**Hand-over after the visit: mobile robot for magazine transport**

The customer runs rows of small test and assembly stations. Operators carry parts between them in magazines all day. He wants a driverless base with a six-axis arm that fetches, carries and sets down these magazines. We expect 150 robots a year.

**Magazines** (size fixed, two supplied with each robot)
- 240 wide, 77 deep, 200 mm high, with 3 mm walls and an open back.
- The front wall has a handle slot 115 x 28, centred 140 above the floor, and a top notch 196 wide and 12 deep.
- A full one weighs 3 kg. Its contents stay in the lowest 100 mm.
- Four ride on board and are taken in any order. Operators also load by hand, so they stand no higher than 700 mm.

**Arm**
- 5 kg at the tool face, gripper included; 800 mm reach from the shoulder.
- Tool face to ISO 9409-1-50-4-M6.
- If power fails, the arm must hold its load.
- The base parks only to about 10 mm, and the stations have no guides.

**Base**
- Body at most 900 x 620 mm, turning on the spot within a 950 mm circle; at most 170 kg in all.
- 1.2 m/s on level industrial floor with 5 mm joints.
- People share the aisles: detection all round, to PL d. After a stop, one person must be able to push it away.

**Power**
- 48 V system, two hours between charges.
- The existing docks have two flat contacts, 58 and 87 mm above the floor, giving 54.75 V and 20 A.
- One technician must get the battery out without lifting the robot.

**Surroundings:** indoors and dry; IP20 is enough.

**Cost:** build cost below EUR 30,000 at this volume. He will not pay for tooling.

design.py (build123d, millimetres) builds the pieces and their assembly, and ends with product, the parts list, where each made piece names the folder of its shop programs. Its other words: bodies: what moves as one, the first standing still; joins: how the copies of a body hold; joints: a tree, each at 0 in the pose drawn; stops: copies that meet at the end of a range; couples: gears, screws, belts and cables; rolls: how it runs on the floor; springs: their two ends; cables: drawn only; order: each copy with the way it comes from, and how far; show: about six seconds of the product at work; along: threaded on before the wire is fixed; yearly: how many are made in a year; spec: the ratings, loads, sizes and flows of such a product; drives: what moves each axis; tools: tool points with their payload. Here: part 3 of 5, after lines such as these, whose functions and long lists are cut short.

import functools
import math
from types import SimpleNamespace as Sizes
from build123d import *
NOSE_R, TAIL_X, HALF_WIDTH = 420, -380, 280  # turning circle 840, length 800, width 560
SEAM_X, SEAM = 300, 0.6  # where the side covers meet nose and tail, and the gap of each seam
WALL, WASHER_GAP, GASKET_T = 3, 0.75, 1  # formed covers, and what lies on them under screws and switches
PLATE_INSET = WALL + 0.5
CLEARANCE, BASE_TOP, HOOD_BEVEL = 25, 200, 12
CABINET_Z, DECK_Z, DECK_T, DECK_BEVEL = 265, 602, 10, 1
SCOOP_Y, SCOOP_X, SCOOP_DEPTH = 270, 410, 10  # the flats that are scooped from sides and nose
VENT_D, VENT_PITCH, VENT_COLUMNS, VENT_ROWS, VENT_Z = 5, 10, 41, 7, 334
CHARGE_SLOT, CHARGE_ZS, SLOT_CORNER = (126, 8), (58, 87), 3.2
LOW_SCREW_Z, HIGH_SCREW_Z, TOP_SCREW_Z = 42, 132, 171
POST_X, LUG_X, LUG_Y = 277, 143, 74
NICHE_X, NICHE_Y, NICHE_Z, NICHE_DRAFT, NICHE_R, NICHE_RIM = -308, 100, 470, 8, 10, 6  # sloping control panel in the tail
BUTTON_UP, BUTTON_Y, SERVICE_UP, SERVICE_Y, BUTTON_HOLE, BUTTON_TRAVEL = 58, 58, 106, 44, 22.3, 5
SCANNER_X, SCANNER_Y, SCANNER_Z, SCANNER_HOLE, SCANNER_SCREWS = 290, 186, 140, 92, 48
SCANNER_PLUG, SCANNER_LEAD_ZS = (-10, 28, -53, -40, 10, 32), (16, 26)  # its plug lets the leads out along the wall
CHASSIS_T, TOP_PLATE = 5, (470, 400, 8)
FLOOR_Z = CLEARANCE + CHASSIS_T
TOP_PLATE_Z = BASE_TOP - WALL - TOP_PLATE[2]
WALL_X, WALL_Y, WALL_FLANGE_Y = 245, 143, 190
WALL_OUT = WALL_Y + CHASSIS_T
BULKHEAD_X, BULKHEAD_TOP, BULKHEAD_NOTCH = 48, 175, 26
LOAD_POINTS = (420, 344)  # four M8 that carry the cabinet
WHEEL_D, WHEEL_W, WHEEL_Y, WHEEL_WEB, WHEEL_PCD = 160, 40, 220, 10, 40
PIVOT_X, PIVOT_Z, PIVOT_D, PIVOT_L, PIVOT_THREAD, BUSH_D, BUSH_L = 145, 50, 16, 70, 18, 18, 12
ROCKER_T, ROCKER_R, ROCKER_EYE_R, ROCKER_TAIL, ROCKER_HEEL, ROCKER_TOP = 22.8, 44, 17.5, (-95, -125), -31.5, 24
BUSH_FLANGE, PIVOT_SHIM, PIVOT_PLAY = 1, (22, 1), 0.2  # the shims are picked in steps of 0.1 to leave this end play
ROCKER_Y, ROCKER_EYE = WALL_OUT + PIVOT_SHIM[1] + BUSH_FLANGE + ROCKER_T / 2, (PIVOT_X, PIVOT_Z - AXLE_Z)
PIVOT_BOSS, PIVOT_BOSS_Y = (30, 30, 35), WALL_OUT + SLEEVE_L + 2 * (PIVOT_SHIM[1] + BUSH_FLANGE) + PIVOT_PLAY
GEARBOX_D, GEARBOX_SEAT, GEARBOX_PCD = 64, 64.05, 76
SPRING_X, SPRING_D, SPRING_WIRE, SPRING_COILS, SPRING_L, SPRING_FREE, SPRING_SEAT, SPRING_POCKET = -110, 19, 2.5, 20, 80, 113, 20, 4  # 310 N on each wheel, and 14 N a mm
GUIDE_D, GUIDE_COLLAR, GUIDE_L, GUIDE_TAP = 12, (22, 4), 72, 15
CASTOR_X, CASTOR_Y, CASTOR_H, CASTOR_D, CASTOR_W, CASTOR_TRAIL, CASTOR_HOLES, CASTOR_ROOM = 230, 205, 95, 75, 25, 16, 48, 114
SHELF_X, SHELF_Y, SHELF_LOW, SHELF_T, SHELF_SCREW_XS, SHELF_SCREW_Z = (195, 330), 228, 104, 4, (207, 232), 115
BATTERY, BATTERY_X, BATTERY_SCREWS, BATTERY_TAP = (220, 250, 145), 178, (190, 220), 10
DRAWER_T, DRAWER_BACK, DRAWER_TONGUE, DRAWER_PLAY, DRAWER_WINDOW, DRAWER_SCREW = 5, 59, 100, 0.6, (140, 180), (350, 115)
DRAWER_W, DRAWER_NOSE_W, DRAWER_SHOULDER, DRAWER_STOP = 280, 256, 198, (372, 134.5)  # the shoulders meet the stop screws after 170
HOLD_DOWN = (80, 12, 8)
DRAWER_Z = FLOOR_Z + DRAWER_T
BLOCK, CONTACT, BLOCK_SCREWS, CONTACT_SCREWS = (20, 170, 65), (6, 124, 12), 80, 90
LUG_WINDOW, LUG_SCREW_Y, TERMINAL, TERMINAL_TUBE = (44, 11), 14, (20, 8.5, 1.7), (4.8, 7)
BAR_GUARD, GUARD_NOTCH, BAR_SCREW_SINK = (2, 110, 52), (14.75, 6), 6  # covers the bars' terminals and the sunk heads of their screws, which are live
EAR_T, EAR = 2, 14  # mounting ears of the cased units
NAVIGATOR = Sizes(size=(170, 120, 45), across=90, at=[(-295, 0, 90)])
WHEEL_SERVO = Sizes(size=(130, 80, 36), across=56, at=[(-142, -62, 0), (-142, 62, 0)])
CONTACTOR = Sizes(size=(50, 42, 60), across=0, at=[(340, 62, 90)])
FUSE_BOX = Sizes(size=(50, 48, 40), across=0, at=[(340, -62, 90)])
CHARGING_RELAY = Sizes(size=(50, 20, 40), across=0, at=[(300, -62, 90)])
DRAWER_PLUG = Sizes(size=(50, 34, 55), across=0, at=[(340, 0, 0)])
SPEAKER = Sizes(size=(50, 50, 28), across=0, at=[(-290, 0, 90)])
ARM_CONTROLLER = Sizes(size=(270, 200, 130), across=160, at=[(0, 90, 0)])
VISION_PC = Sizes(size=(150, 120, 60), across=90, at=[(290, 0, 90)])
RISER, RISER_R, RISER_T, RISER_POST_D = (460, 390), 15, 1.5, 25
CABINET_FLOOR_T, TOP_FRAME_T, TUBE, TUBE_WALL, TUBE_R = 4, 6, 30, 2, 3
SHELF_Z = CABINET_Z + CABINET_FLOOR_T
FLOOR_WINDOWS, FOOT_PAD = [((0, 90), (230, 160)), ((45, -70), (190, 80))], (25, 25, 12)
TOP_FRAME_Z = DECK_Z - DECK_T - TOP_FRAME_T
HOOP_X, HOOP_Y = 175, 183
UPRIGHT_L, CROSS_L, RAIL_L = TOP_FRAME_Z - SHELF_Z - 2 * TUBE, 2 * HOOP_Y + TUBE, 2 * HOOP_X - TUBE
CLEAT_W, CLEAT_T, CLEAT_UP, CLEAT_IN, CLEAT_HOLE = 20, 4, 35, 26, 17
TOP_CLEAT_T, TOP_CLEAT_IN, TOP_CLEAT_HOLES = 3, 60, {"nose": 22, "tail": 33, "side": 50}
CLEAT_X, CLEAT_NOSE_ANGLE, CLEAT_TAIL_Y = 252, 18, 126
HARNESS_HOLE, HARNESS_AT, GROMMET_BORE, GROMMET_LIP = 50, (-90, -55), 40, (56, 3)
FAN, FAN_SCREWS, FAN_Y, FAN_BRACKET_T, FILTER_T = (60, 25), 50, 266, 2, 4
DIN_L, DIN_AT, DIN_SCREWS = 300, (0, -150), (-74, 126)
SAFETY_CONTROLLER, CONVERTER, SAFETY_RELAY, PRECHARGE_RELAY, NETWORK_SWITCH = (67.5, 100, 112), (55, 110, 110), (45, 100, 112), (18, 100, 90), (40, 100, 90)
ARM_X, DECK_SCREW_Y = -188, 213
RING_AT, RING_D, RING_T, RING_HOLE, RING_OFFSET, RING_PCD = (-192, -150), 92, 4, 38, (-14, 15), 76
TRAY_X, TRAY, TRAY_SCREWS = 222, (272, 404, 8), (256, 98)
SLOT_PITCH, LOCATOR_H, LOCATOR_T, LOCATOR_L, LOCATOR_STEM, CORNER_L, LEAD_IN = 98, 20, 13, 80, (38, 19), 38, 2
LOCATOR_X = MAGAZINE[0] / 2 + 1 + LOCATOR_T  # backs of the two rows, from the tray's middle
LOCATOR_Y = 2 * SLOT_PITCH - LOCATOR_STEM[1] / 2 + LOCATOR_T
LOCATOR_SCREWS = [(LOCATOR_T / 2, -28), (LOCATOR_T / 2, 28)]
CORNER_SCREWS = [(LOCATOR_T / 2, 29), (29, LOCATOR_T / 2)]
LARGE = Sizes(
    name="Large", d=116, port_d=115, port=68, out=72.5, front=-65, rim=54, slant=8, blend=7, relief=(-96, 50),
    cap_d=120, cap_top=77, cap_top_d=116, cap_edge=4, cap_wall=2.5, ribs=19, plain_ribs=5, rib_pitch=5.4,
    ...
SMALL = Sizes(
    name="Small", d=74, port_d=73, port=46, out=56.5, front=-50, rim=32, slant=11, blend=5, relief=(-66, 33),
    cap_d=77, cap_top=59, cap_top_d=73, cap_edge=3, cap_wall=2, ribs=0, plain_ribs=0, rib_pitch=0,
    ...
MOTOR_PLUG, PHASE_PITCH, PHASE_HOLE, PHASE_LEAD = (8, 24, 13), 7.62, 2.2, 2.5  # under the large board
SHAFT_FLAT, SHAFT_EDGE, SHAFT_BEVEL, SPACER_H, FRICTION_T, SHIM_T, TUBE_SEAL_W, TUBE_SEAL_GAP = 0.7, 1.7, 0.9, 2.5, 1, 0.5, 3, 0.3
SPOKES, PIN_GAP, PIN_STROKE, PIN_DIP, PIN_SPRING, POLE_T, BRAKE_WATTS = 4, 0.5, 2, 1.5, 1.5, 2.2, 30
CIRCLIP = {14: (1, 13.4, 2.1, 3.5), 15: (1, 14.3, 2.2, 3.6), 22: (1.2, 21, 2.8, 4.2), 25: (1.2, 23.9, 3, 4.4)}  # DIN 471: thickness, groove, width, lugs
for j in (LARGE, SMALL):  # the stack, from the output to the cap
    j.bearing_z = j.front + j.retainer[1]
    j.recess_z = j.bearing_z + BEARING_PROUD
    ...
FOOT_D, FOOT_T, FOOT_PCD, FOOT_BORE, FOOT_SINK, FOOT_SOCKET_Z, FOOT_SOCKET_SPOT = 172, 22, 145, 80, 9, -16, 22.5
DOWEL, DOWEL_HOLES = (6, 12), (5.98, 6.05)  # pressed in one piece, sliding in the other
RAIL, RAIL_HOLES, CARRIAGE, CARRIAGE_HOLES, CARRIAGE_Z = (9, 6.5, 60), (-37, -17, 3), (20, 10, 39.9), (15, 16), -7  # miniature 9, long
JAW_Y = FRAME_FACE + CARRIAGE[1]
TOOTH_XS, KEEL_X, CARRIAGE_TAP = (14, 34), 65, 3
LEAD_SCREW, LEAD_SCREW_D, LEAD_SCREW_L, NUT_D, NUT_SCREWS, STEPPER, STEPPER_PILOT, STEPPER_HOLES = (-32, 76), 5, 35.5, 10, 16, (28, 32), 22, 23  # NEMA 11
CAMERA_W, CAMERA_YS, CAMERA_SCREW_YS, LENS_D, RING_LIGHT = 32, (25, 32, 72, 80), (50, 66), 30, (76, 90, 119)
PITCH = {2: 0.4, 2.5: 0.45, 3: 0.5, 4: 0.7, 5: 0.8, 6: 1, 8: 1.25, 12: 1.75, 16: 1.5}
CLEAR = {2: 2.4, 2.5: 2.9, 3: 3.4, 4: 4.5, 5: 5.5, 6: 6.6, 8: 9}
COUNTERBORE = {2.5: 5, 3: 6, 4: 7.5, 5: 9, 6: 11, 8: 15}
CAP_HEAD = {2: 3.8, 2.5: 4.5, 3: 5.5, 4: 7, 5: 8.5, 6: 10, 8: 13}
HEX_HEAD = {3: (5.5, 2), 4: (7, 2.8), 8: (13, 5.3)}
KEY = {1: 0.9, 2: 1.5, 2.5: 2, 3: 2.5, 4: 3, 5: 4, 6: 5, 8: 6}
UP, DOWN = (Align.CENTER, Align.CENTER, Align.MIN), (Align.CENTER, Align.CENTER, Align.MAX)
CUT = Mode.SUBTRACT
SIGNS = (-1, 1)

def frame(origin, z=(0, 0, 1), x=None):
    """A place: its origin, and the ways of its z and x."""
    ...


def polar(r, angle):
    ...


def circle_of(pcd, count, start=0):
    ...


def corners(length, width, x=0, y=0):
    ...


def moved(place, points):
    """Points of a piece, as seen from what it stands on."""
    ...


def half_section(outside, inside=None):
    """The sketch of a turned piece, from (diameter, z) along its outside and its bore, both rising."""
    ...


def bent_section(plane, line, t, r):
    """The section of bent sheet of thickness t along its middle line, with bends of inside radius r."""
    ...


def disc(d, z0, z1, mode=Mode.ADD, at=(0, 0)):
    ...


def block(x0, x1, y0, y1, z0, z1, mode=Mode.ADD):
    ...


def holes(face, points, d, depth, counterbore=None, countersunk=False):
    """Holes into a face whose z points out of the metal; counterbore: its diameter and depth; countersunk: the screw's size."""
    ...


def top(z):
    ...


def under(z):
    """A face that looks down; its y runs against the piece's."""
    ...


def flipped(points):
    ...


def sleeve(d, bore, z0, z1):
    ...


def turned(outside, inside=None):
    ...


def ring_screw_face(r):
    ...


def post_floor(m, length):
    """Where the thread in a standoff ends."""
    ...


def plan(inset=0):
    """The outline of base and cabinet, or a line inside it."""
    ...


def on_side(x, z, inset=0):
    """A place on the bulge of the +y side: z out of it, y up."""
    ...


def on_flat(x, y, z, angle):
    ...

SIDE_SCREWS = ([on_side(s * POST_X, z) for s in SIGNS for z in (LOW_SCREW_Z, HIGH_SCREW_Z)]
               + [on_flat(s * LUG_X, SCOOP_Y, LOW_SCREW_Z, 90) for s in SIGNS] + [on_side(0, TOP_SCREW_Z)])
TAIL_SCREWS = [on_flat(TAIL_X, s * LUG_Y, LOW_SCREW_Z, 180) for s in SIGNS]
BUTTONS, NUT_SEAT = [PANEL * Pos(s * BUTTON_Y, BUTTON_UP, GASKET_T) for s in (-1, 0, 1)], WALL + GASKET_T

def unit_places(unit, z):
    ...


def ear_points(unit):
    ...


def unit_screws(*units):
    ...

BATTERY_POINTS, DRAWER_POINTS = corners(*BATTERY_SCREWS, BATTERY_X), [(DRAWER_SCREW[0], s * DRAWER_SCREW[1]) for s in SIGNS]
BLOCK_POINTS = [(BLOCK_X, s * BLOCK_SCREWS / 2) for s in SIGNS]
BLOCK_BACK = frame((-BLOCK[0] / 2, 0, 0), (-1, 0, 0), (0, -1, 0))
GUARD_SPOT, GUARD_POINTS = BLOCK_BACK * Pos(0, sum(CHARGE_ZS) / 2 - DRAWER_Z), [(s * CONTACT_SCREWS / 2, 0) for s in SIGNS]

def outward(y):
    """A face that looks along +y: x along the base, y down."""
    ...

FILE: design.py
def guide_section():
    return [(GUIDE_D - 2, -GUIDE_L), (GUIDE_D, 1 - GUIDE_L), (GUIDE_D, -GUIDE_COLLAR[1]), (GUIDE_COLLAR[0], -GUIDE_COLLAR[1]), (GUIDE_COLLAR[0], -2), (GUIDE_COLLAR[0] - 4, 0)]


def make_spring_guide():
    with BuildPart() as part:
        revolve(half_section(guide_section()), Axis.Z)
        holes(top(0), [(0, 0)], 6, GUIDE_TAP)
    return part.part


def make_wheel_spring():
    return sleeve(SPRING_D, SPRING_D - 2 * SPRING_WIRE, 0, SPRING_L)


def make_rocker_bush():
    end, bore = BUSH_FLANGE - BUSH_L, PIVOT_D + 0.05
    return turned([(BUSH_D, end), (BUSH_D, 0), (24, 0), (24, BUSH_FLANGE)], [(bore, end), (bore, BUSH_FLANGE)])


def make_pivot_screw():
    """ISO 7379, 16 x 70, with its shoulder on z = 0."""
    with BuildPart() as part:
        revolve(half_section([(12, -PIVOT_THREAD), (12, 0), (PIVOT_D - 0.03, 0), (PIVOT_D - 0.03, PIVOT_L), (24, PIVOT_L), (24, PIVOT_L + 11)]), Axis.Z)
        with BuildSketch(Plane.XY.offset(PIVOT_L + 11)):
            RegularPolygon(4, 6, major_radius=False)
        extrude(amount=-6, mode=CUT)
    return part.part


GEARBOX_FLANGE, GEARBOX_NOSE = 7, 48
WHEEL_FACE = WHEEL_Y - WHEEL_WEB / 2 - (ROCKER_Y - ROCKER_T / 2)  # from the gearbox's flange


def make_wheel_drive():
    """Servo motor with brake and encoder behind a planetary gearbox; the flange seats on z = 0."""
    with BuildPart() as part:
        disc(GEARBOX_D, 0, GEARBOX_NOSE)
        disc(2 * ROCKER_R - 2, -GEARBOX_FLANGE, 0)
        disc(GEARBOX_D, -22, -GEARBOX_FLANGE)
        with BuildSketch(Plane.XY.offset(-22)):
            RectangleRounded(60, 60, 22)
        extrude(amount=-98)
        disc(56, -144, -120)
        block(-10, 10, 30, 38, -112, -92)
        block(-10, 10, -30, -38, -112, -92)
        disc(40.2, GEARBOX_NOSE - 15, GEARBOX_NOSE, CUT)
        holes(top(0), circle_of(GEARBOX_PCD, 4, 45), CLEAR[5], GEARBOX_FLANGE)
    return part.part


def make_wheel_drive_output():
    with BuildPart() as part:
        disc(40, GEARBOX_NOSE - 14.9, GEARBOX_NOSE + 1)
        disc(54, GEARBOX_NOSE + 1, WHEEL_FACE)
        disc(24.95, WHEEL_FACE, WHEEL_FACE + 6)
        holes(top(WHEEL_FACE), circle_of(WHEEL_PCD, 6), 6, 13)
    return part.part


def make_wheel_centre():
    w, web, rim = WHEEL_W / 2, WHEEL_WEB / 2, WHEEL_D - 24
    with BuildPart() as part:
        revolve(half_section([(rim, -w), (rim, w)], [(rim - 10, -w), (rim - 16, -web), (25, -web), (25, web), (rim - 16, web), (rim - 10, w)]), Axis.Z)
        holes(top(web), circle_of(WHEEL_PCD, 6), CLEAR[6], WHEEL_WEB)
    return part.part


def make_wheel_tread():
    with BuildPart() as part:
        add(sleeve(WHEEL_D, WHEEL_D - 24, -WHEEL_W / 2, WHEEL_W / 2))
        fillet(part.edges().filter_by(GeomType.CIRCLE).group_by(SortBy.RADIUS)[-1], 4)
    return part.part


def make_castor_plate():
    with BuildPart() as part:
        with BuildSketch():
            RectangleRounded(60, 60, 5)
        extrude(amount=-2)
        holes(top(0), corners(CASTOR_HOLES, CASTOR_HOLES), 6.2, 2)
        disc(36, -5.9, -2)
        disc(8, -12.2, -2)
        disc(12, -14, -12.2)
    return part.part


CASTOR_AXLE = frame((-CASTOR_TRAIL, 0, CASTOR_D / 2 - CASTOR_H), (0, 1, 0), (1, 0, 0))


def make_castor_fork():
    with BuildPart() as part:
        with BuildSketch(Plane.XZ):
            with Locations((-CASTOR_TRAIL, CASTOR_D / 2 - CASTOR_H)):
                Circle(8)
            with Locations((0, -14)):
                Rectangle(40, 8)
            make_hull()
        extrude(amount=CASTOR_W / 2 + 4, both=True)
        block(-60, 60, -CASTOR_W / 2 - 1.5, CASTOR_W / 2 + 1.5, -CASTOR_H, -12, CUT)
        disc(40, -10, -6)
        disc(8.2, -12, -6, CUT)
        with Locations(CASTOR_AXLE):
            Cylinder(4, CASTOR_W + 12)
    return part.part


def make_castor_wheel():
    with BuildPart() as part:
        Cylinder(CASTOR_D / 2, CASTOR_W)
        fillet(part.edges().filter_by(GeomType.CIRCLE), 3)
        Cylinder(7.5, CASTOR_W + 2.6)
        Hole(4.1)
    return part.part


def make_scanner_bracket():
    t = SHELF_T
    with BuildPart() as part:
        line = [(WALL_OUT + t / 2, SHELF_LOW), (WALL_OUT + t / 2, SCANNER_Z - t / 2), (SHELF_Y, SCANNER_Z - t / 2)]
        extrude(bent_section(Plane.YZ.offset(SHELF_X[0]), line, t, t + 1), amount=SHELF_X[1] - SHELF_X[0], dir=(1, 0, 0))
        holes(outward(WALL_OUT + t), [(x, -SHELF_SCREW_Z) for x in SHELF_SCREW_XS], CLEAR[5], t)
        holes(top(SCANNER_Z), scanner_screw_points(SCANNER_X, SCANNER_Y), CLEAR[5], t)
    return part.part


def scanner_screw_points(x=0, y=0):
    return [(x - SCANNER_SCREWS / 2, y - 10), (x + SCANNER_SCREWS / 2, y - 10), (x, y + SCANNER_SCREWS / 2)]


def make_scanner_body():
    with BuildPart() as part:
        with BuildSketch():
            RectangleRounded(80, 80, 12)
        extrude(amount=48)
        disc(84, 48, 58)
        block(*SCANNER_PLUG)
        holes(under(0), flipped(scanner_screw_points()), 5, 9)
    return part.part


def make_scanner_window():
    return turned([(68, 58), (66, 96)])


def make_scanner_hood():
    return turned([(76, 96), (76, 107), (70, 110)])


def make_battery():
    with BuildPart() as part:
        Box(*BATTERY, align=UP)
        fillet(part.edges().filter_by(Axis.Y).group_by(Axis.Z)[-1], 6)
        for side in SIGNS:  # sockets for power, and for charging and data
            block(BATTERY[0] / 2, BATTERY[0] / 2 + 12, side * 50, side * 100, 95, 115)
        block(BATTERY[0] / 2, BATTERY[0] / 2 + 34, -55, 55, 122, 132)  # handle
        block(BATTERY[0] / 2, BATTERY[0] / 2 + 26, -47, 47, 122, 132, CUT)
        holes(under(0), corners(*BATTERY_SCREWS), 6, BATTERY_TAP)
    return part.part


def make_battery_drawer():
    """Carries battery, fuse box, contactor, charging relay and bars out through the nose; its tongue lies under the bulkhead, its edges under the hold-downs."""
    with BuildPart() as part:
        with BuildSketch(Plane.XY.offset(FLOOR_Z)) as outline:
            with Locations((DRAWER_BACK, 0)):
                Rectangle(SCOOP_X - PLATE_INSET - DRAWER_BACK, DRAWER_NOSE_W, align=(Align.MIN, Align.CENTER))
                Rectangle(DRAWER_SHOULDER - DRAWER_BACK, DRAWER_W, align=(Align.MIN, Align.CENTER))
                Trapezoid(DRAWER_TONGUE + 4, DRAWER_BACK - BULKHEAD_X + 2, 70, rotation=90, align=(Align.CENTER, Align.MIN))
            add(plan(PLATE_INSET), mode=Mode.INTERSECT)
            fillet(outline.vertices().filter_by(lambda v: abs(v.Y) > DRAWER_NOSE_W / 2 - 1 and abs(v.X - DRAWER_SHOULDER) > 1), 8)
            with Locations((BATTERY_X, 0)):
                RectangleRounded(*DRAWER_WINDOW, 15, mode=CUT)
        extrude(amount=DRAWER_T)
        holes(under(FLOOR_Z), BATTERY_POINTS, CLEAR[6], DRAWER_T, countersunk=6)
        holes(under(FLOOR_Z), BLOCK_POINTS, CLEAR[5], DRAWER_T, countersunk=5)
        holes(top(DRAWER_Z), unit_screws(CONTACTOR, FUSE_BOX, CHARGING_RELAY, DRAWER_PLUG), 4, DRAWER_T)
        holes(top(DRAWER_Z), DRAWER_POINTS, CLEAR[5], DRAWER_T)
    return part.part


def facing(x):
    """A face that looks along +x, with x across the base and y up."""
    return frame((x, 0, 0), (1, 0, 0), (0, 1, 0))


def contact_points():
    return [(s * CONTACT_SCREWS / 2, z - DRAWER_Z) for z in CHARGE_ZS for s in SIGNS]


def make_contact_block():
    with BuildPart() as part:
        Box(*BLOCK, align=UP)
        for z in CHARGE_ZS:
            block(BLOCK[0] / 2 - CONTACT[0], BLOCK[0], -BLOCK[1], BLOCK[1], z - DRAWER_Z - CONTACT[2] / 2 - 0.1, z - DRAWER_Z + CONTACT[2] / 2 + 0.1, CUT)
        with BuildSketch(Plane.YZ) as windows:  # the leads are bolted straight to the bars
            with Locations(*[(0, z - DRAWER_Z) for z in CHARGE_ZS]):
                SlotOverall(*LUG_WINDOW)
        extrude(windows.sketch, amount=BLOCK[0], both=True, mode=CUT)
        holes(BLOCK_BACK, contact_points(), CLEAR[4], BLOCK[0], (COUNTERBORE[4], BAR_SCREW_SINK))
        holes(GUARD_SPOT, GUARD_POINTS, 4, 10)
        holes(facing(BLOCK[0] / 2), [(s * LUG_Y, LOW_SCREW_Z - DRAWER_Z) for s in SIGNS], 5, BLOCK[0])  # for the nose
        holes(under(0), [(0, s * BLOCK_SCREWS / 2) for s in SIGNS], 5, 15)
    return part.part


def make_bar_guard():
    """Lies flat on the back of the contact block; each notch passes the lead of one bar."""
    t, width, height = BAR_GUARD
    with BuildPart() as part:
        with BuildSketch():
            Rectangle(width, height)
            with Locations(*[(s * GUARD_NOTCH[0], s * height / 2) for s in SIGNS]):
                SlotCenterToCenter(height - CHARGE_ZS[1] + CHARGE_ZS[0], GUARD_NOTCH[1], rotation=90, mode=CUT)
        extrude(amount=t)
        holes(top(t), GUARD_POINTS, CLEAR[4], t)
    return part.part


def make_charging_contact():
    with BuildPart() as part:
        Box(*CONTACT)
        holes(facing(CONTACT[0] / 2), [(s * CONTACT_SCREWS / 2, 0) for s in SIGNS], 4, CONTACT[0])
        holes(facing(CONTACT[0] / 2), [(LUG_SCREW_Y, 0)], 5, CONTACT[0])
    return part.part


def make_ring_terminal():
    """Its palm lies on z = 0, and the wire leaves along x."""
    (length, width, t), (d, barrel) = TERMINAL, TERMINAL_TUBE
    end = length - width / 2
    with BuildPart() as part:
        disc(width, 0, t)
        block(0, end - barrel + 1, -d / 2 + 0.2, d / 2 - 0.2, 0, t)
        with Locations(frame((end, 0, d / 2 + 0.1), (1, 0, 0))):
            Cylinder(d / 2, barrel, align=DOWN)
        disc(5.3, 0, t, CUT)
    return part.part


def cased_unit(unit, fins=0):
    """A bought unit in its case: mounting ears at both ends, cooling fins on top and a row of sockets on its -y side."""
    length, width, height = unit.size
    with BuildPart() as part:
        Box(length, width, height, align=UP)
        fillet(part.edges().filter_by(Axis.X).group_by(Axis.Z)[-1], 3)
        Box(length + 2 * EAR, width, EAR_T, align=UP)
        holes(top(EAR_T), ear_points(unit), CLEAR[4], EAR_T)
        if fins:
            with Locations((0, 0, height)):
                with GridLocations(0, (width - 16) / fins, 1, fins):
                    Box(length, (width - 16) / fins / 2, 10, mode=CUT)
        with Locations((0, -width / 2 - 2, height / 2)):
            with GridLocations(length / 4, 0, 3, 1):
                Box(length / 6, 4, 12)
    return part.part


def make_navigation_controller():
    return cased_unit(NAVIGATOR, 8)


def make_wheel_servo():
    return cased_unit(WHEEL_SERVO, 6)


def make_contactor():
    return cased_unit(CONTACTOR)


def make_fuse_box():
    return cased_unit(FUSE_BOX)


def make_charging_relay():
    return cased_unit(CHARGING_RELAY)


def make_drawer_plug():
    return cased_unit(DRAWER_PLUG)


def make_speaker():
    return cased_unit(SPEAKER)


def make_arm_controller():
    return cased_unit(ARM_CONTROLLER, 10)


def make_vision_computer():
    return cased_unit(VISION_PC, 8)


# ================================================================ cabinet frame
def riser_post_section():
    length = CABINET_Z - BASE_TOP + WALL
    return [(RISER_POST_D - 1, 0), (RISER_POST_D, 0.5), (RISER_POST_D, length - 0.5), (RISER_POST_D - 1, length)], [(CLEAR[8], 0), (CLEAR[8], length)]


def make_riser_post():
    return turned(*riser_post_section())


def make_riser_skirt():
    """Half of the white skirt in the scanner gap."""
    x, y = RISER[0] / 2 - RISER_T / 2, RISER[1] / 2 - RISER_T / 2
    with BuildPart() as part:
        extrude(bent_section(Plane.XY, [(-x, 0.3), (-x, y), (x, y), (x, 0.3)], RISER_T, RISER_R - RISER_T), amount=CABINET_Z - BASE_TOP - 0.7, dir=(0, 0, -1))
    return part.part


def on_nose(angle, z, inset):
    return on_flat(*polar(NOSE_R - inset, angle), z, angle)


HALF_TURN = Rot(0, 0, 180)
CLEAT_SPOTS = {  # on the inside of each cover, at the floor's level
    "side": [turn * on_side(s * CLEAT_X, 0, WALL + 0.03) for turn in (Location(), HALF_TURN) for s in SIGNS],
    "nose": [on_nose(s * CLEAT_NOSE_ANGLE, 0, WALL + 0.13) for s in SIGNS],
    "tail": [on_flat(TAIL_X + WALL, s * CLEAT_TAIL_Y, 0, 180) for s in SIGNS]}
CLEAT_POINTS = [tuple((spot * top(-CLEAT_HOLE)).position)[:2] for spots in CLEAT_SPOTS.values() for spot in spots]
PIN_POINTS = [tuple((spot * top(-TOP_CLEAT_HOLES[cover])).position)[:2] for cover, spots in CLEAT_SPOTS.items() for spot in spots]  # deck screws over the top cleats
DECK_POINTS = [(0, s * DECK_SCREW_Y) for s in SIGNS]
DIN_POINTS = [(DIN_AT[0] + x, DIN_AT[1]) for x in DIN_SCREWS]
FOOT_POINTS = [(ARM_X + x, y) for x, y in circle_of(FOOT_PCD, 4, 45)]
FOOT_DOWEL_POINTS = [(ARM_X + x, y) for x, y in circle_of(FOOT_PCD, 2)]
RING_CENTRE = (RING_AT[0] + RING_OFFSET[0], RING_AT[1] + RING_OFFSET[1])


def make_cabinet_floor():
    with BuildPart() as part:
        with BuildSketch(Plane.XY.offset(CABINET_Z)):
            add(plan(PLATE_INSET))
            for at, size in FLOOR_WINDOWS:
                with Locations(at):
                    RectangleRounded(*size, 18, mode=CUT)
        extrude(amount=CABINET_FLOOR_T)
        holes(top(SHELF_Z), corners(*LOAD_POINTS), CLEAR[8], CABINET_FLOOR_T)
        holes(top(SHELF_Z), CLEAT_POINTS, CLEAR[4], CABINET_FLOOR_T)
        holes(top(SHELF_Z), unit_screws(ARM_CONTROLLER, VISION_PC, SPEAKER) + DIN_POINTS, 4, CABINET_FLOOR_T)
        holes(top(SHELF_Z), [HARNESS_AT], HARNESS_HOLE, CABINET_FLOOR_T)
    return part.part


def make_harness_grommet():
    d, t = GROMMET_LIP
    return turned([(d - 4, -t), (d, 0), (HARNESS_HOLE, 0), (HARNESS_HOLE, CABINET_FLOOR_T), (d, CABINET_FLOOR_T), (d - 4, CABINET_FLOOR_T + t)], [(GROMMET_BORE, -t), (GROMMET_BORE, CABINET_FLOOR_T + t)])


def frame_tube(length, vent=False):
    with BuildPart() as part:
        with BuildSketch():
            RectangleRounded(TUBE, TUBE, TUBE_R)
            RectangleRounded(TUBE - 2 * TUBE_WALL, TUBE - 2 * TUBE_WALL, TUBE_R - TUBE_WALL, mode=CUT)
        extrude(amount=length / 2, both=True)
        if vent:
            holes(facing(TUBE / 2), [(0, 0)], 4, TUBE_WALL + 1)
    return part.part


def make_upright():
    return frame_tube(UPRIGHT_L, True)


def make_cross_tube():
    return frame_tube(CROSS_L)


def make_long_tube():
    return frame_tube(RAIL_L, True)


def deck_outline(inset=0):
    with BuildSketch() as outline:
        add(plan(inset))
        Rectangle(3 * NOSE_R, 2 * (SCOOP_Y - inset), mode=Mode.INTERSECT)
        far, x = NICHE_Y + 1.2 * inset + 100 * math.tan(math.radians(NICHE_DRAFT)), NICHE_X + 1.3 * inset
        Polygon((x - 100, -far), (x, -NICHE_Y - 1.2 * inset), (x, NICHE_Y + 1.2 * inset), (x - 100, far), align=None, mode=CUT)
        fillet(outline.vertices().filter_by(lambda v: v.X < -SEAM_X and abs(v.Y) < NICHE_Y + 25), 7)
    return outline.sketch


def make_top_frame():
    with BuildPart() as part:
        with BuildSketch(Plane.XY.offset(TOP_FRAME_Z)):
            add(deck_outline(PLATE_INSET))
            for x0, x1, y0, y1 in ((-105, HOOP_X - 22, -160, 160), (HOOP_X + 22, 345, -188, 188), (-290, -HOOP_X - 22, 92, 188), (-290, -HOOP_X - 12, -188, -92)):
                with Locations(((x0 + x1) / 2, (y0 + y1) / 2)):
                    RectangleRounded(x1 - x0, y1 - y0, 18, mode=CUT)
        extrude(amount=TOP_FRAME_T)
        holes(top(DECK_Z - DECK_T), DECK_POINTS + PIN_POINTS, 6, TOP_FRAME_T)
        holes(top(DECK_Z - DECK_T), FOOT_POINTS, CLEAR[8], TOP_FRAME_T)
    return part.part


def make_foot_pad():
    """Welded under the top frame, it takes the thread of one bolt of the arm's foot."""
    with BuildPart() as part:
        Box(*FOOT_PAD, align=DOWN)
        holes(top(0), [(0, 0)], 8, FOOT_PAD[2])
    return part.part


def cleat(t, length, reaches, d):
    """Its back is bonded to a cover at z = 0; its foot stands on y = 0."""
    with BuildPart() as part:
        extrude(bent_section(Plane.YZ, [(CLEAT_UP, -t / 2), (t / 2, -t / 2), (t / 2, -length)], t, t), amount=CLEAT_W / 2, both=True)
        holes(outward(t), [(0, reach) for reach in reaches], d, t)
    return part.part


def make_low_cleat():
    return cleat(CLEAT_T, CLEAT_IN, [CLEAT_HOLE], 4)


def make_top_cleat():
    """The end of a deck screw pins it, in the hole that suits its cover."""
    return cleat(TOP_CLEAT_T, TOP_CLEAT_IN, TOP_CLEAT_HOLES.values(), CLEAR[6])


def make_fan_bracket():
    t = FAN_BRACKET_T
    with BuildPart() as part:
        extrude(bent_section(Plane.YZ, [(FAN_Y - 30, SHELF_Z + t / 2), (FAN_Y - t / 2, SHELF_Z + t / 2), (FAN_Y - t / 2, VENT_Z + FAN[0] / 2 + 4)], t, t), amount=FAN[0] / 2 + 5, both=True)
        holes(outward(FAN_Y), [(0, -VENT_Z)], FAN[0] - 4, t)
        holes(outward(FAN_Y), corners(FAN_SCREWS, FAN_SCREWS, 0, -VENT_Z), CLEAR[4], t)
    return part.part


def make_fan():
    with BuildPart() as part:
        with BuildSketch():
            RectangleRounded(FAN[0], FAN[0], 4)
            Circle(FAN[0] / 2 - 1.5, mode=CUT)
            Circle(13)
            with PolarLocations(FAN[0] / 4 + 5, 7):
                Rectangle(FAN[0] / 2 - 11.5, 2.5, rotation=10)
        extrude(amount=-FAN[1])
        holes(top(0), corners(FAN_SCREWS, FAN_SCREWS), 4, FAN[1])
    return part.part

def make_fan_filter():
    with BuildPart() as part:
        with BuildSketch():
            RectangleRounded(FAN[0], FAN[0], 4)
            with GridLocations(0, 6, 1, 7):
                Rectangle(FAN[0] - 8, 4, mode=CUT)
        extrude(amount=FILTER_T)
        holes(top(FILTER_T), corners(FAN_SCREWS, FAN_SCREWS), CLEAR[4], FILTER_T)
    return part.part


def make_din_rail():
    """Top-hat rail, EN 60715, 35 x 7.5."""
    with BuildPart() as part:
        block(-DIN_L / 2, DIN_L / 2, -13.5, 13.5, 0, 7.5)
        block(-DIN_L / 2, DIN_L / 2, -17.5, 17.5, 6.5, 7.5)
        block(-DIN_L / 2, DIN_L / 2, -12.5, 12.5, 1, 7.5, CUT)
        holes(top(1), [(x, 0) for x in DIN_SCREWS], 5.2, 1)
    return part.part


def rail_unit(size):
    """A bought unit whose clip takes the rail's two lips."""
    w, length, height = size
    with BuildPart() as part:
        block(-w / 2, w / 2, -length / 2, length / 2, 3, height - 25)
        block(-w / 2, w / 2, -length / 2 + 15, length / 2 - 15, height - 25, height)
        block(-w, w, -17.5, 17.5, 6.5, 7.5, CUT)
        block(-w, w, -15.5, 15.5, 0, 7.5, CUT)
    return part.part


def make_safety_controller():
    return rail_unit(SAFETY_CONTROLLER)


def make_converter():
    return rail_unit(CONVERTER)


def make_safety_relay():
    return rail_unit(SAFETY_RELAY)


def make_precharge_relay():
    return rail_unit(PRECHARGE_RELAY)


def make_network_switch():
    return rail_unit(NETWORK_SWITCH)


def make_stop_button_body():
    """For a panel hole of 22.3, with the seat of its collar at z = 0."""
    return turned([(20, -42), (20, -14), (22, -14), (22, 0), (30, 0), (30, 6), (27, 8)], [(0, -42), (0, -BUTTON_TRAVEL), (18.2, -BUTTON_TRAVEL), (18.2, 8)])


def make_switch_gasket():
    return sleeve(29.5, 22.1, -GASKET_T, 0)


def make_switch_nut():
    return sleeve(29, 22, -NUT_SEAT - 6, -NUT_SEAT)


def make_stop_button_head():
    return turned([(18, 0), (18, 17), (40, 19), (40, 25), (34, 29), (16, 31)])


def make_key_switch():
    with BuildPart() as part:
        add(make_stop_button_body())
        disc(18.2, -BUTTON_TRAVEL, 14)
        block(-1, 1, -10, 10, 14, 32)
    return part.part


def make_reset_button():
    with BuildPart() as part:
        add(make_stop_button_body())
        disc(18.2, -BUTTON_TRAVEL, 7)
    return part.part


def make_charging_socket():
    with BuildPart() as part:
        add(make_stop_button_body())
        block(8, 10, -1, 1, -BUTTON_TRAVEL, 7)  # key
        holes(top(-BUTTON_TRAVEL), [(0, s * 4) for s in SIGNS], 3, 10)
        holes(top(-BUTTON_TRAVEL), [(s * 5, 0) for s in SIGNS], 1.5, 6)  # pilot contacts, which the plug bridges
    return part.part


# ================================================================ deck
TRAY_POINTS = corners(*TRAY_SCREWS)
RING_POINTS = circle_of(RING_PCD, 4)
LOCATOR_PLACES = [Pos(s * LOCATOR_X, k * SLOT_PITCH) * Rot(0, 0, 90 + 90 * s) for s in SIGNS for k in (-1, 0, 1)]
CORNER_PLACES = [Pos(a * LOCATOR_X, b * LOCATOR_Y) * Rot(0, 0, turn) for a, b, turn in ((-1, -1, 0), (1, -1, 90), (1, 1, 180), (-1, 1, 270))]
LOCATOR_POINTS = [p for place in LOCATOR_PLACES for p in moved(place, LOCATOR_SCREWS)] + [p for place in CORNER_PLACES for p in moved(place, CORNER_SCREWS)]


def make_deck():
    with BuildPart() as part:
        extrude(Pos(0, 0, DECK_Z - DECK_T) * deck_outline(), amount=DECK_T)
        chamfer(part.faces().sort_by(Axis.Z)[-1].edges(), DECK_BEVEL)
        holes(top(DECK_Z), DECK_POINTS + PIN_POINTS, CLEAR[6], DECK_T)
        holes(top(DECK_Z), FOOT_POINTS, CLEAR[8], DECK_T)
        holes(top(DECK_Z), FOOT_DOWEL_POINTS, DOWEL_HOLES[0], DECK_T)
        holes(top(DECK_Z), [RING_CENTRE], RING_HOLE, DECK_T)
        holes(top(DECK_Z) * Pos(*RING_AT), RING_POINTS, 3, DECK_T)
        holes(top(DECK_Z) * Pos(TRAY_X, 0), TRAY_POINTS, 5, DECK_T)
    return part.part


def make_cable_ring():
    with BuildPart() as part:
        disc(RING_D, 0, RING_T)
        holes(top(RING_T), [RING_OFFSET], RING_HOLE, RING_T)
        holes(top(RING_T), RING_POINTS, CLEAR[3], RING_T, countersunk=3)
    return part.part


def make_deck_grommet():
    """A cup that is pushed into the deck's hole and lines that of the ring, with the cable through its floor."""
    return turned([(RING_HOLE - 1, -DECK_T), (RING_HOLE + 0.8, 1 - DECK_T), (RING_HOLE + 0.8, -1), (RING_HOLE - 0.4, -0.4), (RING_HOLE - 0.4, RING_T)],
                  [(8, -DECK_T), (8, 3 - DECK_T), (RING_HOLE - 8, 4 - DECK_T), (RING_HOLE - 4, RING_T)])


def make_tray():
    with BuildPart() as part:
        with BuildSketch():
            RectangleRounded(*TRAY[:2], 3)
        extrude(amount=TRAY[2])
        holes(top(TRAY[2]), TRAY_POINTS, CLEAR[5], TRAY[2], countersunk=5)
        holes(under(0), flipped(LOCATOR_POINTS), CLEAR[4], TRAY[2], countersunk=4)
    return part.part


def locator(outline, screws):
    with BuildPart() as part:
        with BuildSketch() as sketch:
            Polygon(*outline, align=None)
            fillet(sketch.vertices().filter_by(lambda v: abs(v.X - LOCATOR_T) < 0.01 and abs(v.Y) < LOCATOR_T + 1), 3.5)
        extrude(amount=LOCATOR_H)
        chamfer(part.faces().sort_by(Axis.Z)[-1].edges(), LEAD_IN)
        holes(under(0), flipped(screws), 4, 12)
    return part.part


def make_locator():
    """Its back lies on x = 0; the stem parts two magazines."""
    half = [(0, -LOCATOR_L / 2), (LOCATOR_T, -LOCATOR_L / 2), (LOCATOR_T, -LOCATOR_STEM[1] / 2), (LOCATOR_STEM[0], -LOCATOR_STEM[1] / 2)]
    return locator(half + flipped(half[::-1]), LOCATOR_SCREWS)


def make_corner_locator():
    return locator([(0, 0), (CORNER_L, 0), (CORNER_L, LOCATOR_T), (LOCATOR_T, LOCATOR_T), (LOCATOR_T, CORNER_L), (0, CORNER_L)], CORNER_SCREWS)


# ================================================================ fasteners; a screw bears on z = 0 and points to -z
def socket(m, z, depth):
    with BuildSketch(Plane.XY.offset(z)) as hexagon:
        RegularPolygon(KEY[m] / 2, 6, major_radius=False)
    extrude(hexagon.sketch, amount=-depth, mode=CUT)


def make_cap_screw(m, length):
    with BuildPart() as part:
        revolve(half_section([(m, -length), (m, 0), (CAP_HEAD[m], 0), (CAP_HEAD[m], m)]), Axis.Z)
        socket(m, m, 0.55 * m)
    return part.part


def make_button_screw(m, length):
    d = 10.5 if m == 6 else 1.9 * m
    with BuildPart() as part:
        revolve(half_section([(m, -length), (m, 0), (d, 0), (d, 0.1 * m), (0.8 * d, 0.35 * m), (0.5 * d, 0.55 * m)]), Axis.Z)
        socket(m, 0.55 * m, 0.35 * m)
    return part.part


def make_cover_washer():
    return sleeve(10, 5.3, 0, 0.5)


def make_countersunk_screw(m, length):
    with BuildPart() as part:
        revolve(half_section([(m, -length), (m, -0.62 * m), (2.24 * m, 0)]), Axis.Z)
        socket(m, 0, 0.4 * m)
    return part.part


def make_hexagon_screw(m, length):
    with BuildPart() as part:
        with BuildSketch():
            RegularPolygon(HEX_HEAD[m][0] / 2, 6, major_radius=False)
        extrude(amount=HEX_HEAD[m][1])
        disc(m, -length, 0)
    return part.part


def make_set_screw(m, length):
    with BuildPart() as part:
        disc(m, -length, 0)
        socket(m - 1, 0, 0.6 * m)
    return part.part


def make_collar_screw():
    return turned([(0.4, -9.5), (2.2, -7.7), (2.2, 0), (4.2, 0), (4.2, 1), (2.8, 1.8)])


def make_dowel():
    d, length = DOWEL
    return turned([(d - 1.2, 0), (d, 0.6), (d, length - 0.6), (d - 1.2, length)])


# ================================================================ what each piece is
PIECES = {}
ALUMINIUM, STEEL = "aluminium 6061-T6", "mild steel S235"
ORANGE, BLACK, WHITE, FRAME_GREY = "#f7a028 paint", "#1d1d1f anodised aluminium", "#f1f2f6 paint", "dark grey paint"


def made(material, finish, *names, **more):
    for name in names:
        PIECES[name] = {"folder": name.lower().replace(" ", "_"), "material": material, "finish": finish, **more}


def bought(name, sold_as, material, finish, grams, **more):
    PIECES[name] = {"bought": sold_as, "material": material, "finish": finish, "grams": grams, **more}


def thread(m, start, end, male=False, pitch=None):
    return {"male": male, "d": m, "pitch": pitch or PITCH[m], "from": list(start), "to": list(end)}


def tapped(m, points, z0, z1):
    return [thread(m, (*p, z0), (*p, z1)) for p in points]


made("ABS", WHITE, "Hood top", "Hood nose", "Hood tail", "Base side cover", "Cabinet nose", "Cabinet tail", "Cabinet side")
made("acrylic", "#19f0ee plastic", "Light strip")
made(STEEL, FRAME_GREY, "Chassis floor", "Chassis wall", "Pivot boss", "Hold down", "Cable duct", "Bulkhead", "Castor bridge", "Cover post", "Cover lug", "Cover stay", "Top plate")
made(STEEL, WHITE, "Cabinet floor", "Upright", "Cross tube", "Long tube", "Top frame", "Foot pad", "Riser skirt", "Fan bracket")
made(STEEL, "zinc steel", "Hood tongue", "Low cleat", "Top cleat")
made("free-cutting steel 11SMnPb30", "zinc steel", "Spring guide")
made("free-cutting steel 11SMnPb30", "blackened steel", "Pivot sleeve")
made("spring steel", "blackened steel", "Wheel spring")
made(ALUMINIUM, "aluminium", "Rocker", "Riser post")
made("aluminium 5052-H32", "aluminium", "Scanner bracket", "Battery drawer")
made("aluminium 5052-H32", "#eceef2 paint", "Magazine")
made("acetal (POM)", "black plastic", "Contact block", "Bar guard", "Locator", "Corner locator")
made("copper", "nickel", "Charging contact")
made(ALUMINIUM, "#4a4b4e anodised aluminium", "Deck")
made(ALUMINIUM, "#66676a anodised aluminium", "Tray")
made(ALUMINIUM, BLACK, "Cable ring", "Foot", "Tool flange", "Tool adapter", "Gripper body", "Gripper plate", "Jaw frame", "Jaw", "Camera post", "Camera rail", "Upper arm end")
made(ALUMINIUM, ORANGE, "Upper arm tube", "Forearm tube", "Forearm end")
made("aluminium A356", ORANGE, "Elbow")
made("ABS", "#2b2b2d plastic", "Collar half")
made("rubber EPDM", "black rubber", "Forearm band")
made("FR4", "green", "Tool board")

for j, size, torque, weights in (
        (LARGE, 25, 2.4, dict(spline=215, cup=60, generator=126, roller=150, stack=370, windings=150, magnets=190, solenoid=44, pin=6, ring=14, seal=9, tube_seal=1.3, ball=1.7, spacer=2.8, spring=2.4, shim=1.8)),
        (SMALL, 14, 0.42, dict(spline=45, cup=18, generator=27, roller=60, stack=75, windings=37, magnets=49, solenoid=21, pin=3.4, ring=6, seal=4, tube_seal=0.5, ball=0.5, spacer=1.2, spring=0.7, shim=0.7))):
    n = j.name + " "
    made("aluminium A356", ORANGE, n + "housing")
    made("ABS", "#2b2b2d plastic", n + "cap")
    made("aluminium 7075-T6", BLACK, n + "output flange")
    made(ALUMINIUM, BLACK, n + "retainer")
    made("aluminium 7075-T6", "aluminium", n + "output hub")
    made(ALUMINIUM, "aluminium", n + "carrier plate")
    made("steel C45", "steel", n + "rotor shaft", n + "brake star", n + "centre tube")
    made("acetal (POM)", "black plastic", n + "slide ring", flexible=True)
    made("rubber EPDM", "black rubber", n + "band")
    made("FR4", "green", n + "drive board")
    made("phosphor bronze", "bronze", n + "friction washer")
    made("foam", "black rubber", n + "cap gasket")
    reducer = f"strain wave reducer, high-torque cup set {size} with hollow wave generator, 100 to 1, {j.rated} N m average load, {j.peak} peak"
    bought(n + "circular spline", reducer, "cast iron", "grey steel", weights["spline"])
    bought(n + "flexspline", reducer, "alloy steel", "bright steel", weights["cup"])
    bought(n + "wave generator", reducer, "bearing steel", "bright steel", weights["generator"])
    for ring in ("inner", "outer"):
        bought(n + f"roller bearing {ring} ring", "crossed roller bearing {} x {} x {}, split outer ring".format(*j.bearing), "bearing steel", "steel", weights["roller"])
        PIECES[n + f"ball bearing {ring} ring"] = {"bought": "BEARING 6805" if j is LARGE else "BEARING 6802"}
        bought(n + f"tube bearing {ring} ring", "shielded ball bearing {}, {} x {} x {}".format(j.tube_ball_size, *j.tube_ball), "bearing steel", "steel", weights["ball"])
    for part, d in (("generator", j.shaft_end), ("clutch", j.ball[0])):
        t, groove = CIRCLIP[d][:2]
        bought(n + f"{part} circlip", f"shaft circlip DIN 471 {d} x {t}, groove {groove} x {t + 0.1:.1f}", "spring steel", "blackened steel", round(d * t / 17, 1), flexible=True)
    bought(n + "clutch spacer", f"ground spacer ring {j.ball[0]} x {j.shoulder} x {SPACER_H}", "steel", "steel", weights["spacer"])
    bought(n + "clutch spring", f"disc spring {j.ring[0]} x {j.ball[0] + 0.4} x {j.spring_t}, free height {j.spring_free}, {j.spring_force} N at {j.spring_h}", "spring steel", "blackened steel",
           weights["spring"], flexible=True)
    bought(n + "clutch shim", f"shim ring {j.ball[0]} x {j.shim_d} x {SHIM_T}, steel, DIN 988", "steel", "steel", weights["shim"])
    motor = f"frameless torque motor {j.stator[0]} x {j.stator[2]}, bore {j.rotor_bore}, 48 V, {torque} N m"
    bought(n + "stator stack", motor, "laminated silicon steel", "steel", weights["stack"])
    bought(n + "stator windings", motor, "copper, potted", "copper", weights["windings"])
    bought(n + "magnet ring", motor, "steel ring with neodymium magnets", "nickel", weights["magnets"])
    bought(n + "output seal", "rotary lip seal G {} x {} x {}, NBR".format(*j.seal), "rubber NBR", "black rubber", weights["seal"])
    bought(n + "rotor seal", "rotary lip seal G {} x {} x {}, NBR".format(*j.rotor_seal), "rubber NBR", "black rubber", weights["seal"] / 3)
    bought(n + "tube seal", "rotary lip seal G {} x {} x {}, NBR".format(*j.tube_ball[:2], TUBE_SEAL_W), "rubber NBR", "black rubber", weights["tube_seal"])
    bought(n + "wave washer", f"wave washer for a bearing of {j.ball[1]}, free height 2", "spring steel", "steel", 1, flexible=True)
    solenoid = f"flat pot solenoid {j.coil_d} for a pin brake, stroke {PIN_STROKE}, 48 V, pulls {j.pull} N at {BRAKE_WATTS} W for 0.1 s, holds at 1 W, return spring {PIN_SPRING} N"
    bought(n + "brake solenoid", solenoid, "steel", "nickel", weights["solenoid"])
    bought(n + "brake pin", solenoid, "case-hardened steel", "steel", weights["pin"])
    for part, kind in (("rotor", "incremental, 4096 steps"), ("output", "absolute 20 bit")):
        encoder = f"magnetic encoder ring and reader {j.ring[0]}, {kind}, 5 V"
        bought(n + f"{part} encoder ring", encoder, "steel", "blackened steel", weights["ring"])
        bought(n + f"{part} encoder reader", encoder, "PBT", "black plastic", 4)
    PIECES[n + "output encoder ring"]["threads"] = [thread(2, *[ring_screw_face(d / 2).position for d in (j.ring[0] - 3, j.tube_ball[0])])]
    for part, length, stud in (("board post", j.post_l, j.post_stud), ("cap post", j.upper_post_l, j.upper_stud)):
        bought(n + part, f"male-female hexagon standoff M{j.m} x {length} + {stud}, steel", "steel", "nickel", round(j.m ** 2 * length / 45, 1),
               threads=[thread(j.m, (0, 0, 0), (0, 0, -stud), True), thread(j.m, (0, 0, length), (0, 0, post_floor(j.m, length)))])

bought("Large motor connector", f"keyed board header with latching plug, 3 poles, pitch {PHASE_PITCH}, 20 A", "PA6", "white plastic", 6)
WHEEL_DRIVE = "servo gear motor 48 V 400 W with 24 V brake and safe encoder, planetary gearbox 16 to 1, flange output"
bought("Wheel drive", WHEEL_DRIVE, "steel and aluminium", "black paint", 3100)
bought("Wheel drive output", WHEEL_DRIVE, "alloy steel", "steel", 450, threads=tapped(6, circle_of(WHEEL_PCD, 6), WHEEL_FACE, WHEEL_FACE - 13))
WHEEL = "polyurethane drive wheel 160 x 40, flange bore 25, 300 kg"
bought("Wheel centre", WHEEL, "cast iron", "grey steel", 1650)
bought("Wheel tread", WHEEL, "polyurethane", "#b89a2a plastic", 270)
CASTOR = "swivel castor with a short trail of 16, top plate 60 x 60, 75 x 25 polyurethane, 100 kg"
bought("Castor plate", CASTOR, "zinc steel", "zinc steel", 86)
bought("Castor fork", CASTOR, "zinc steel", "zinc steel", 135)
bought("Castor wheel", CASTOR, "polyurethane", "#a8281e plastic", 125)
bought("Rocker bush", "flanged plain bush 16 x 18 x 12, flange 24", "sintered bronze", "bronze", 6)
bought("Pivot shim", f"shim ring {PIVOT_D} x {PIVOT_SHIM[0]} x {PIVOT_SHIM[1]}, steel, DIN 988", "steel", "steel", 1.4)
bought("Pivot screw", "shoulder screw 16 x 70, M12, ISO 7379, 12.9", "alloy steel", "blackened steel", 160, threads=[thread(12, (0, 0, 0), (0, 0, -PIVOT_THREAD), True)])
SCANNER = "safety laser scanner, PL d, 275 degrees, 30 m, 24 V 10 W, eight field sets chosen by two-channel inputs, two safety outputs and Ethernet"
bought("Scanner body", SCANNER, "aluminium", "black paint", 620, threads=tapped(5, scanner_screw_points(), 0, 9))
bought("Scanner window", SCANNER, "PC", "#f01810 plastic", 120)
bought("Scanner hood", SCANNER, "aluminium", "black paint", 60)
bought("Battery", "lithium iron phosphate battery pack 48 V 25 Ah with protection board, thermistor, CAN and handle", "steel case", "#28457a paint", 13000,
       threads=tapped(6, corners(*BATTERY_SCREWS), 0, BATTERY_TAP))
bought("Navigation controller", "navigation controller with Wi-Fi, CAN and three gigabit ports, 24 V 15 W", "aluminium", "black paint", 1100)
bought("Wheel servo", "servo drive 48 V 15 A, 30 A peak, with a separate 24 V supply for logic and brake, release input, safe encoder output, safe stop 1 and safe torque off", "aluminium", "black paint", 450)
bought("Contactor", "DC contactor 48 V 100 A, coil 24 V, with mirror contact", "PA6-GF30 V0", "black plastic", 350)
bought("Fuse box", "fuse box 58 V with fuses of 60 A main, 3 x 20 A drives, 30 A charging and 10 A control", "PA6-GF30 V0", "black plastic", 160)
bought("Charging relay", "DC power relay 60 V 30 A, one NO contact, coil 24 V", "PA6-GF30 V0", "black plastic", 70)
bought("Drawer plug", "keyed heavy-duty connector in a surface housing, 10 pins of 40 A and 8 for signals, 60 V", "PA6-GF30 V0", "grey plastic", 150)
bought("Ring terminal", "bare ring terminal 4 mm2, M5", "copper, tinned", "tin", 1.5)
bought("Speaker", "cased speaker 8 ohm 5 W", "ABS", "black plastic", 90)
bought("Arm controller", "robot arm controller 48 V DC 15 A, 25 A peak, with a separate 24 V logic supply, electronic fuse, safe stop 1, protective stop, CAN master and brake chopper", "steel case", "grey paint", 6500)
bought("Vision computer", "fanless vision computer 24 V 40 W", "aluminium", "aluminium", 1600)
bought("Converter", "DIN rail DC converter 48 to 24 V 10 A, with clip", "aluminium", "aluminium", 620)
bought("Safety controller", "DIN rail safety controller 24 V 6 W, PL e, 20 inputs, 16 outputs, speed monitor for two encoders, Ethernet, with clip", "PA6", "yellow plastic", 480)
bought("Safety relay", "DIN rail safety relay 24 V, four two-channel inputs, monitored reset, instant and delayed outputs, with clip", "PA6", "yellow plastic", 320)
bought("Precharge relay", "DIN rail precharge relay 60 V with a resistor of 22 ohm, coil 24 V, with clip", "PA6", "grey plastic", 110)
bought("Network switch", "DIN rail gigabit Ethernet switch, four ports and one 100BASE-T1, 24 V 4 W, with clip", "steel case", "dark grey paint", 300)
bought("DIN rail", f"DIN rail EN 60715 35 x 7.5, {DIN_L} long", "zinc steel", "zinc steel", 105)
bought("Fan", "axial fan 60 x 60 x 25, 24 V 2 W, 38 m3/h, with tapped corners", "PBT", "black plastic", 60, threads=tapped(4, corners(FAN_SCREWS, FAN_SCREWS), 0, -FAN[1]))
bought("Fan filter", "guard with filter mat for a fan of 60", "PA6", "black plastic", 9)
bought("LED tape", "LED tape 24 V 3 W, cyan, self-adhesive", "polyimide", "white plastic", 8)
STOP = "latching mushroom stop switch for a 22 mm hole, red head 40, two positive-opening NC contacts, 24 V 3 A"
PANEL_THREAD = [thread(22, (0, 0, 0), (0, 0, -14), True, 1)]
bought("Stop button body", STOP, "PA6", "yellow plastic", 45, threads=PANEL_THREAD)
bought("Stop button head", STOP, "PC", "red plastic", 15)
bought("Key switch", "key selector switch 22 mm, two positions, 1 NO, 60 V 10 A", "zinc", "chrome", 70, threads=PANEL_THREAD)
bought("Reset button", "industrial push button 22 mm, momentary, flush, 1 NO, 24 V 3 A", "PA6", "blue plastic", 25, threads=PANEL_THREAD)
bought("Charging socket", "keyed charging socket for a 22 mm hole, two poles and two pilot contacts, 60 V 30 A", "PA6", "black plastic", 25, threads=PANEL_THREAD)
bought("Switch nut", "panel nut M22 x 1", "PA6", "black plastic", 3, threads=[thread(22, (0, 0, -NUT_SEAT), (0, 0, -NUT_SEAT - 6), False, 1)])
bought("Deck grommet", "slit membrane grommet for a hole of 38 and a cable of 8, EPDM", "rubber EPDM", "black rubber", 7)
bought("Harness grommet", "open grommet for a hole of 50 in sheet of 4, bore 40, EPDM", "rubber EPDM", "black rubber", 11)
bought("Switch gasket", "panel gasket 22 x 29.5 x 1, NBR", "rubber NBR", "black rubber", 0.4)
PIECES["Cover washer"] = {"bought": "DIN137 M5", "finish": "blackened steel"}
bought("Foot socket", "keyed circular connector M17, 2 pins of 25 A and 4 for data, panel, front mount, 60 V", "brass", "nickel", 18,
       threads=[thread(16, (0, 0, 0), (0, 0, -8), True), thread(17, (0, 0, 3.5), (0, 0, 12), True, 1)])
bought("Foot plug", "keyed circular cable plug M17, 2 pins of 25 A and 4 for data, with cable grip, 60 V", "PA6", "black plastic", 16, threads=[thread(17, (0, 0, 5), (0, 0, 12), False, 1)])
PIECES["Terminal washer"] = {"bought": "DIN137 M5", "finish": "steel"}
PIECES["Dowel"] = {"bought": "ISO2338 6x12"}
PIECES["Collar screw"] = {"bought": "TAPPING 2.2x9.5", "finish": "blackened steel"}
bought("Tool socket", "circular connector M8 A, 12 pins, panel, front mount, 30 V, 1 A a pin", "brass", "nickel", 6,
       threads=[thread(8, (0, 0, 0), (0, 0, -8), True, 1), thread(8, (0, 0, 9), (0, 0, 3.5), False, 1)])
bought("Tool plug", "circular cable plug M8 A, 12 pins, with moulded splitter for two leads, 30 V", "TPU", "black plastic", 6, threads=[thread(8, (0, 0, 9), (0, 0, 4), True, 1)])
GUIDE = "profile rail and carriage miniature 9, long, 60 long, 2.55 kN"
bought("Jaw rail", GUIDE, "bearing steel", "steel", 21)
bought("Jaw carriage", GUIDE, "bearing steel", "steel", 26, threads=[thread(3, (x, JAW_Y, z), (x, JAW_Y - CARRIAGE_TAP, z)) for x, z in corners(*CARRIAGE_HOLES, 0, CARRIAGE_Z)])
STEPPER_UNIT = "lead screw stepper motor NEMA 11 with built-in encoder and CAN driver, 24 V 12 W, self-locking lead screw Tr5 x 1 and nut"
bought("Gripper motor", STEPPER_UNIT, "steel", "black paint", 125, threads=tapped(2.5, corners(STEPPER_HOLES, STEPPER_HOLES), 0, -5))
bought("Gripper lead screw", STEPPER_UNIT, "stainless steel", "steel", 10)
bought("Gripper nut", STEPPER_UNIT, "brass", "brass", 12)
CAMERA = "smart camera 24 V 4 W with C-mount lens and single-pair Ethernet, 100BASE-T1"
bought("Camera body", CAMERA, "zinc", "#f5ee55 paint", 90, threads=[thread(3, (0, CAMERA_W / 2, z), (0, CAMERA_W / 2 - 6.5, z)) for z in CAMERA_SCREW_YS])
bought("Camera back", CAMERA, "zinc", "black paint", 25)
bought("Camera lens", CAMERA, "aluminium", "black paint", 65, threads=[thread(LENS_D, (0, 0, RING_LIGHT[1]), (0, 0, RING_LIGHT[2] - 5), True, 0.5)])
LIGHT = "LED ring light 76, 24 V 4 W, for a lens thread M30 x 0.5"
bought("Ring light", LIGHT, "aluminium", "black paint", 110, threads=[thread(LENS_D, (0, 0, RING_LIGHT[1]), (0, 0, RING_LIGHT[1] + 8), False, 0.5)])
bought("Ring light diffuser", LIGHT, "acrylic", "white plastic", 12)
for name in ("Wheel drive", "Wheel drive output", "Scanner body", "Scanner window", "Scanner hood", "Battery", "Navigation controller", "Wheel servo", "Contactor", "Fuse box", "Charging relay", "Drawer plug"):
    PIECES[name]["bought"] += ", IP20 with its leads on"  # the base is open round its wheels

# ================================================================ where each copy stands, what holds it, and the order of assembly
PLACES, BODIES, JOINS, JOINTS, STOPS, COUPLES, DRIVES, SPRINGS, CABLES, ORDER = {}, {"base": []}, [], [], [], [], [], [], [], []
STANDARDS = {"Cap screw": "ISO4762", "Button screw": "ISO7380", "Countersunk screw": "ISO10642", "Hexagon screw": "ISO4017", "Set screw": "ISO4026"}
# Cap screws are of class 12.9. Every screw in metal is set with thread locker, which also seals the holes behind the circular splines.
X, Y, Z = Vector(1, 0, 0), Vector(0, 1, 0), Vector(0, 0, 1)
HERE = Location()


def numbers(v):
    return [round(c, 4) + 0 for c in v]


def point(place, *p):
    return (place * Pos(*p)).position if p else place.position


def way(place, *v):
    return point(place, *(v or (0, 0, 1))) - place.position


def put(piece, body, *places):
    """Adds copies of a piece to a body, and gives their names."""
    known = PLACES.setdefault(piece, [])
    names = [f"{piece}-{len(known) + k + 1}" for k in range(len(places))]
    known.extend(places)
    BODIES.setdefault(body, []).extend(names)
    return names


def step(names, towards=None, travel=60, **more):
    return {"put": names, **({"from": numbers(towards), "travel": travel} if towards is not None else {}), **more}


def screws(kind, m, length, body, face, points=((0, 0),)):
    """Screws that bear on a face, and the step that drives them."""
    piece = f"{kind} M{m}x{length}"
    bright = kind == "Countersunk screw" or (kind, m) == ("Button screw", 6)
    PIECES[piece] = {"bought": f"{STANDARDS[kind]} M{m}x{length}", "finish": "steel" if bright else "blackened steel"}
    return step(put(piece, body, *[face * Pos(*p) for p in points]), way(face), length + 2)


def group(name, *steps):
    ORDER.append({"group": name, "steps": list(steps)})
    return ["@" + name]


def join(how, first, *others):
    JOINS.extend([a, b, how] for other in others for a in first for b in other)


def hinge(name, on, moves, at, axis, **more):
    JOINTS.append({"name": name, "type": "hinge", "on": on, "moves": moves, "at": numbers(at), "axis": numbers(axis), **more})


def twist(face, angle):
    return {"turn": {"at": numbers(point(face)), "axis": numbers(way(face)), "angle": angle}}


def cased(piece, unit, z):
    places = unit_places(unit, z)
    return [step(put(piece, "base", *places), Z, 200), *[screws("Cap screw", 4, 6, "base", place * top(EAR_T), ear_points(unit)) for place in places]]


TURNS = (HERE, HALF_TURN)

# ---------------------------------------------------------------- chassis weldment
floor = put("Chassis floor", "base", HERE)
walls = put("Chassis wall", "base", *TURNS)
bulkheads = put("Bulkhead", "base", *[turn * frame((BULKHEAD_X, 0, FLOOR_Z), X, Y) for turn in TURNS])
hold_downs = put("Hold down", "base", *[Pos(WALL_X - HOLD_DOWN[0] / 2, s * (WALL_Y - HOLD_DOWN[1] / 2), DRAWER_Z + DRAWER_PLAY) for s in (1, -1)])
ducts = put("Cable duct", "base", *[Pos((WALL_X + BULKHEAD_X + CHASSIS_T) / 2, s * WALL_Y) * turn for s, turn in zip((1, -1), TURNS)])
bosses = put("Pivot boss", "base", *[frame((PIVOT_X, s * (PIVOT_BOSS_Y + PIVOT_BOSS[1] / 2), FLOOR_Z), Z, X * s) for s in (1, -1)])
castor_spots = corners(2 * CASTOR_X, 2 * CASTOR_Y)
bridges = put("Castor bridge", "base", *[turn * Pos(s * CASTOR_X, CASTOR_Y) for turn in TURNS for s in SIGNS])
posts = put("Cover post", "base", *[turn * on_side(s * POST_X, LOW_SCREW_Z, WALL + 0.03) for turn in TURNS for s in SIGNS])
lugs = put("Cover lug", "base", *[place * top(-WALL) for place in [turn * p for turn in TURNS for p in SIDE_SCREWS[4:6]] + TAIL_SCREWS])
stays = put("Cover stay", "base", *TURNS)
join("weld", floor, walls, bosses, bulkheads, bridges, posts, lugs)
join("weld", walls, bulkheads)
for k, wall in enumerate(walls):
    join("weld", [wall], [stays[k], hold_downs[k], ducts[k]], bridges[2 * k:2 * k + 2])
MAIN = [step(floor), step(bosses, Z), step(bridges, Z, 100), step(walls[:1], Z, 200), step(walls[1:], Z, 200), step(bulkheads, Z, 200), step(stays[:1], Y), step(stays[1:], -Y),
        step(hold_downs + posts + lugs, Z, 200), step(ducts, Z, 80)]

# ---------------------------------------------------------------- castors and sprung wheel drives
ROLLING = []
for k, spot in enumerate(castor_spots, 1):
    place = Pos(*spot, CASTOR_H)
    parts = put("Castor plate", "base", place) + put("Castor fork", f"castor {k} fork", place)
    wheel = put("Castor wheel", f"castor {k} wheel", place * CASTOR_AXLE)
    hinge(f"castor {k} swivel", "base", f"castor {k} fork", point(place), Z)
    hinge(f"castor {k} wheel", f"castor {k} fork", f"castor {k} wheel", point(place * CASTOR_AXLE), Y)
    ROLLING.append([f"castor {k} wheel", wheel[0]])
    MAIN += [step(parts + wheel, -Z, CASTOR_H + 10), screws("Button screw", 6, 8, "base", place * under(-2), corners(CASTOR_HOLES, CASTOR_HOLES))]

heel, tip = Vector(PIVOT_X - ROCKER_TAIL[1], ROCKER_HEEL - ROCKER_EYE[1]), Vector(PIVOT_X - SPRING_X + GUIDE_D / 2 - 1, TOP_PLATE_Z - CHASSIS_T - GUIDE_L - PIVOT_Z)
ROCKER_DOWN = round(math.degrees(math.asin((PIVOT_Z - FLOOR_Z) / heel.length) + math.atan2(heel.Y, heel.X)), 2)
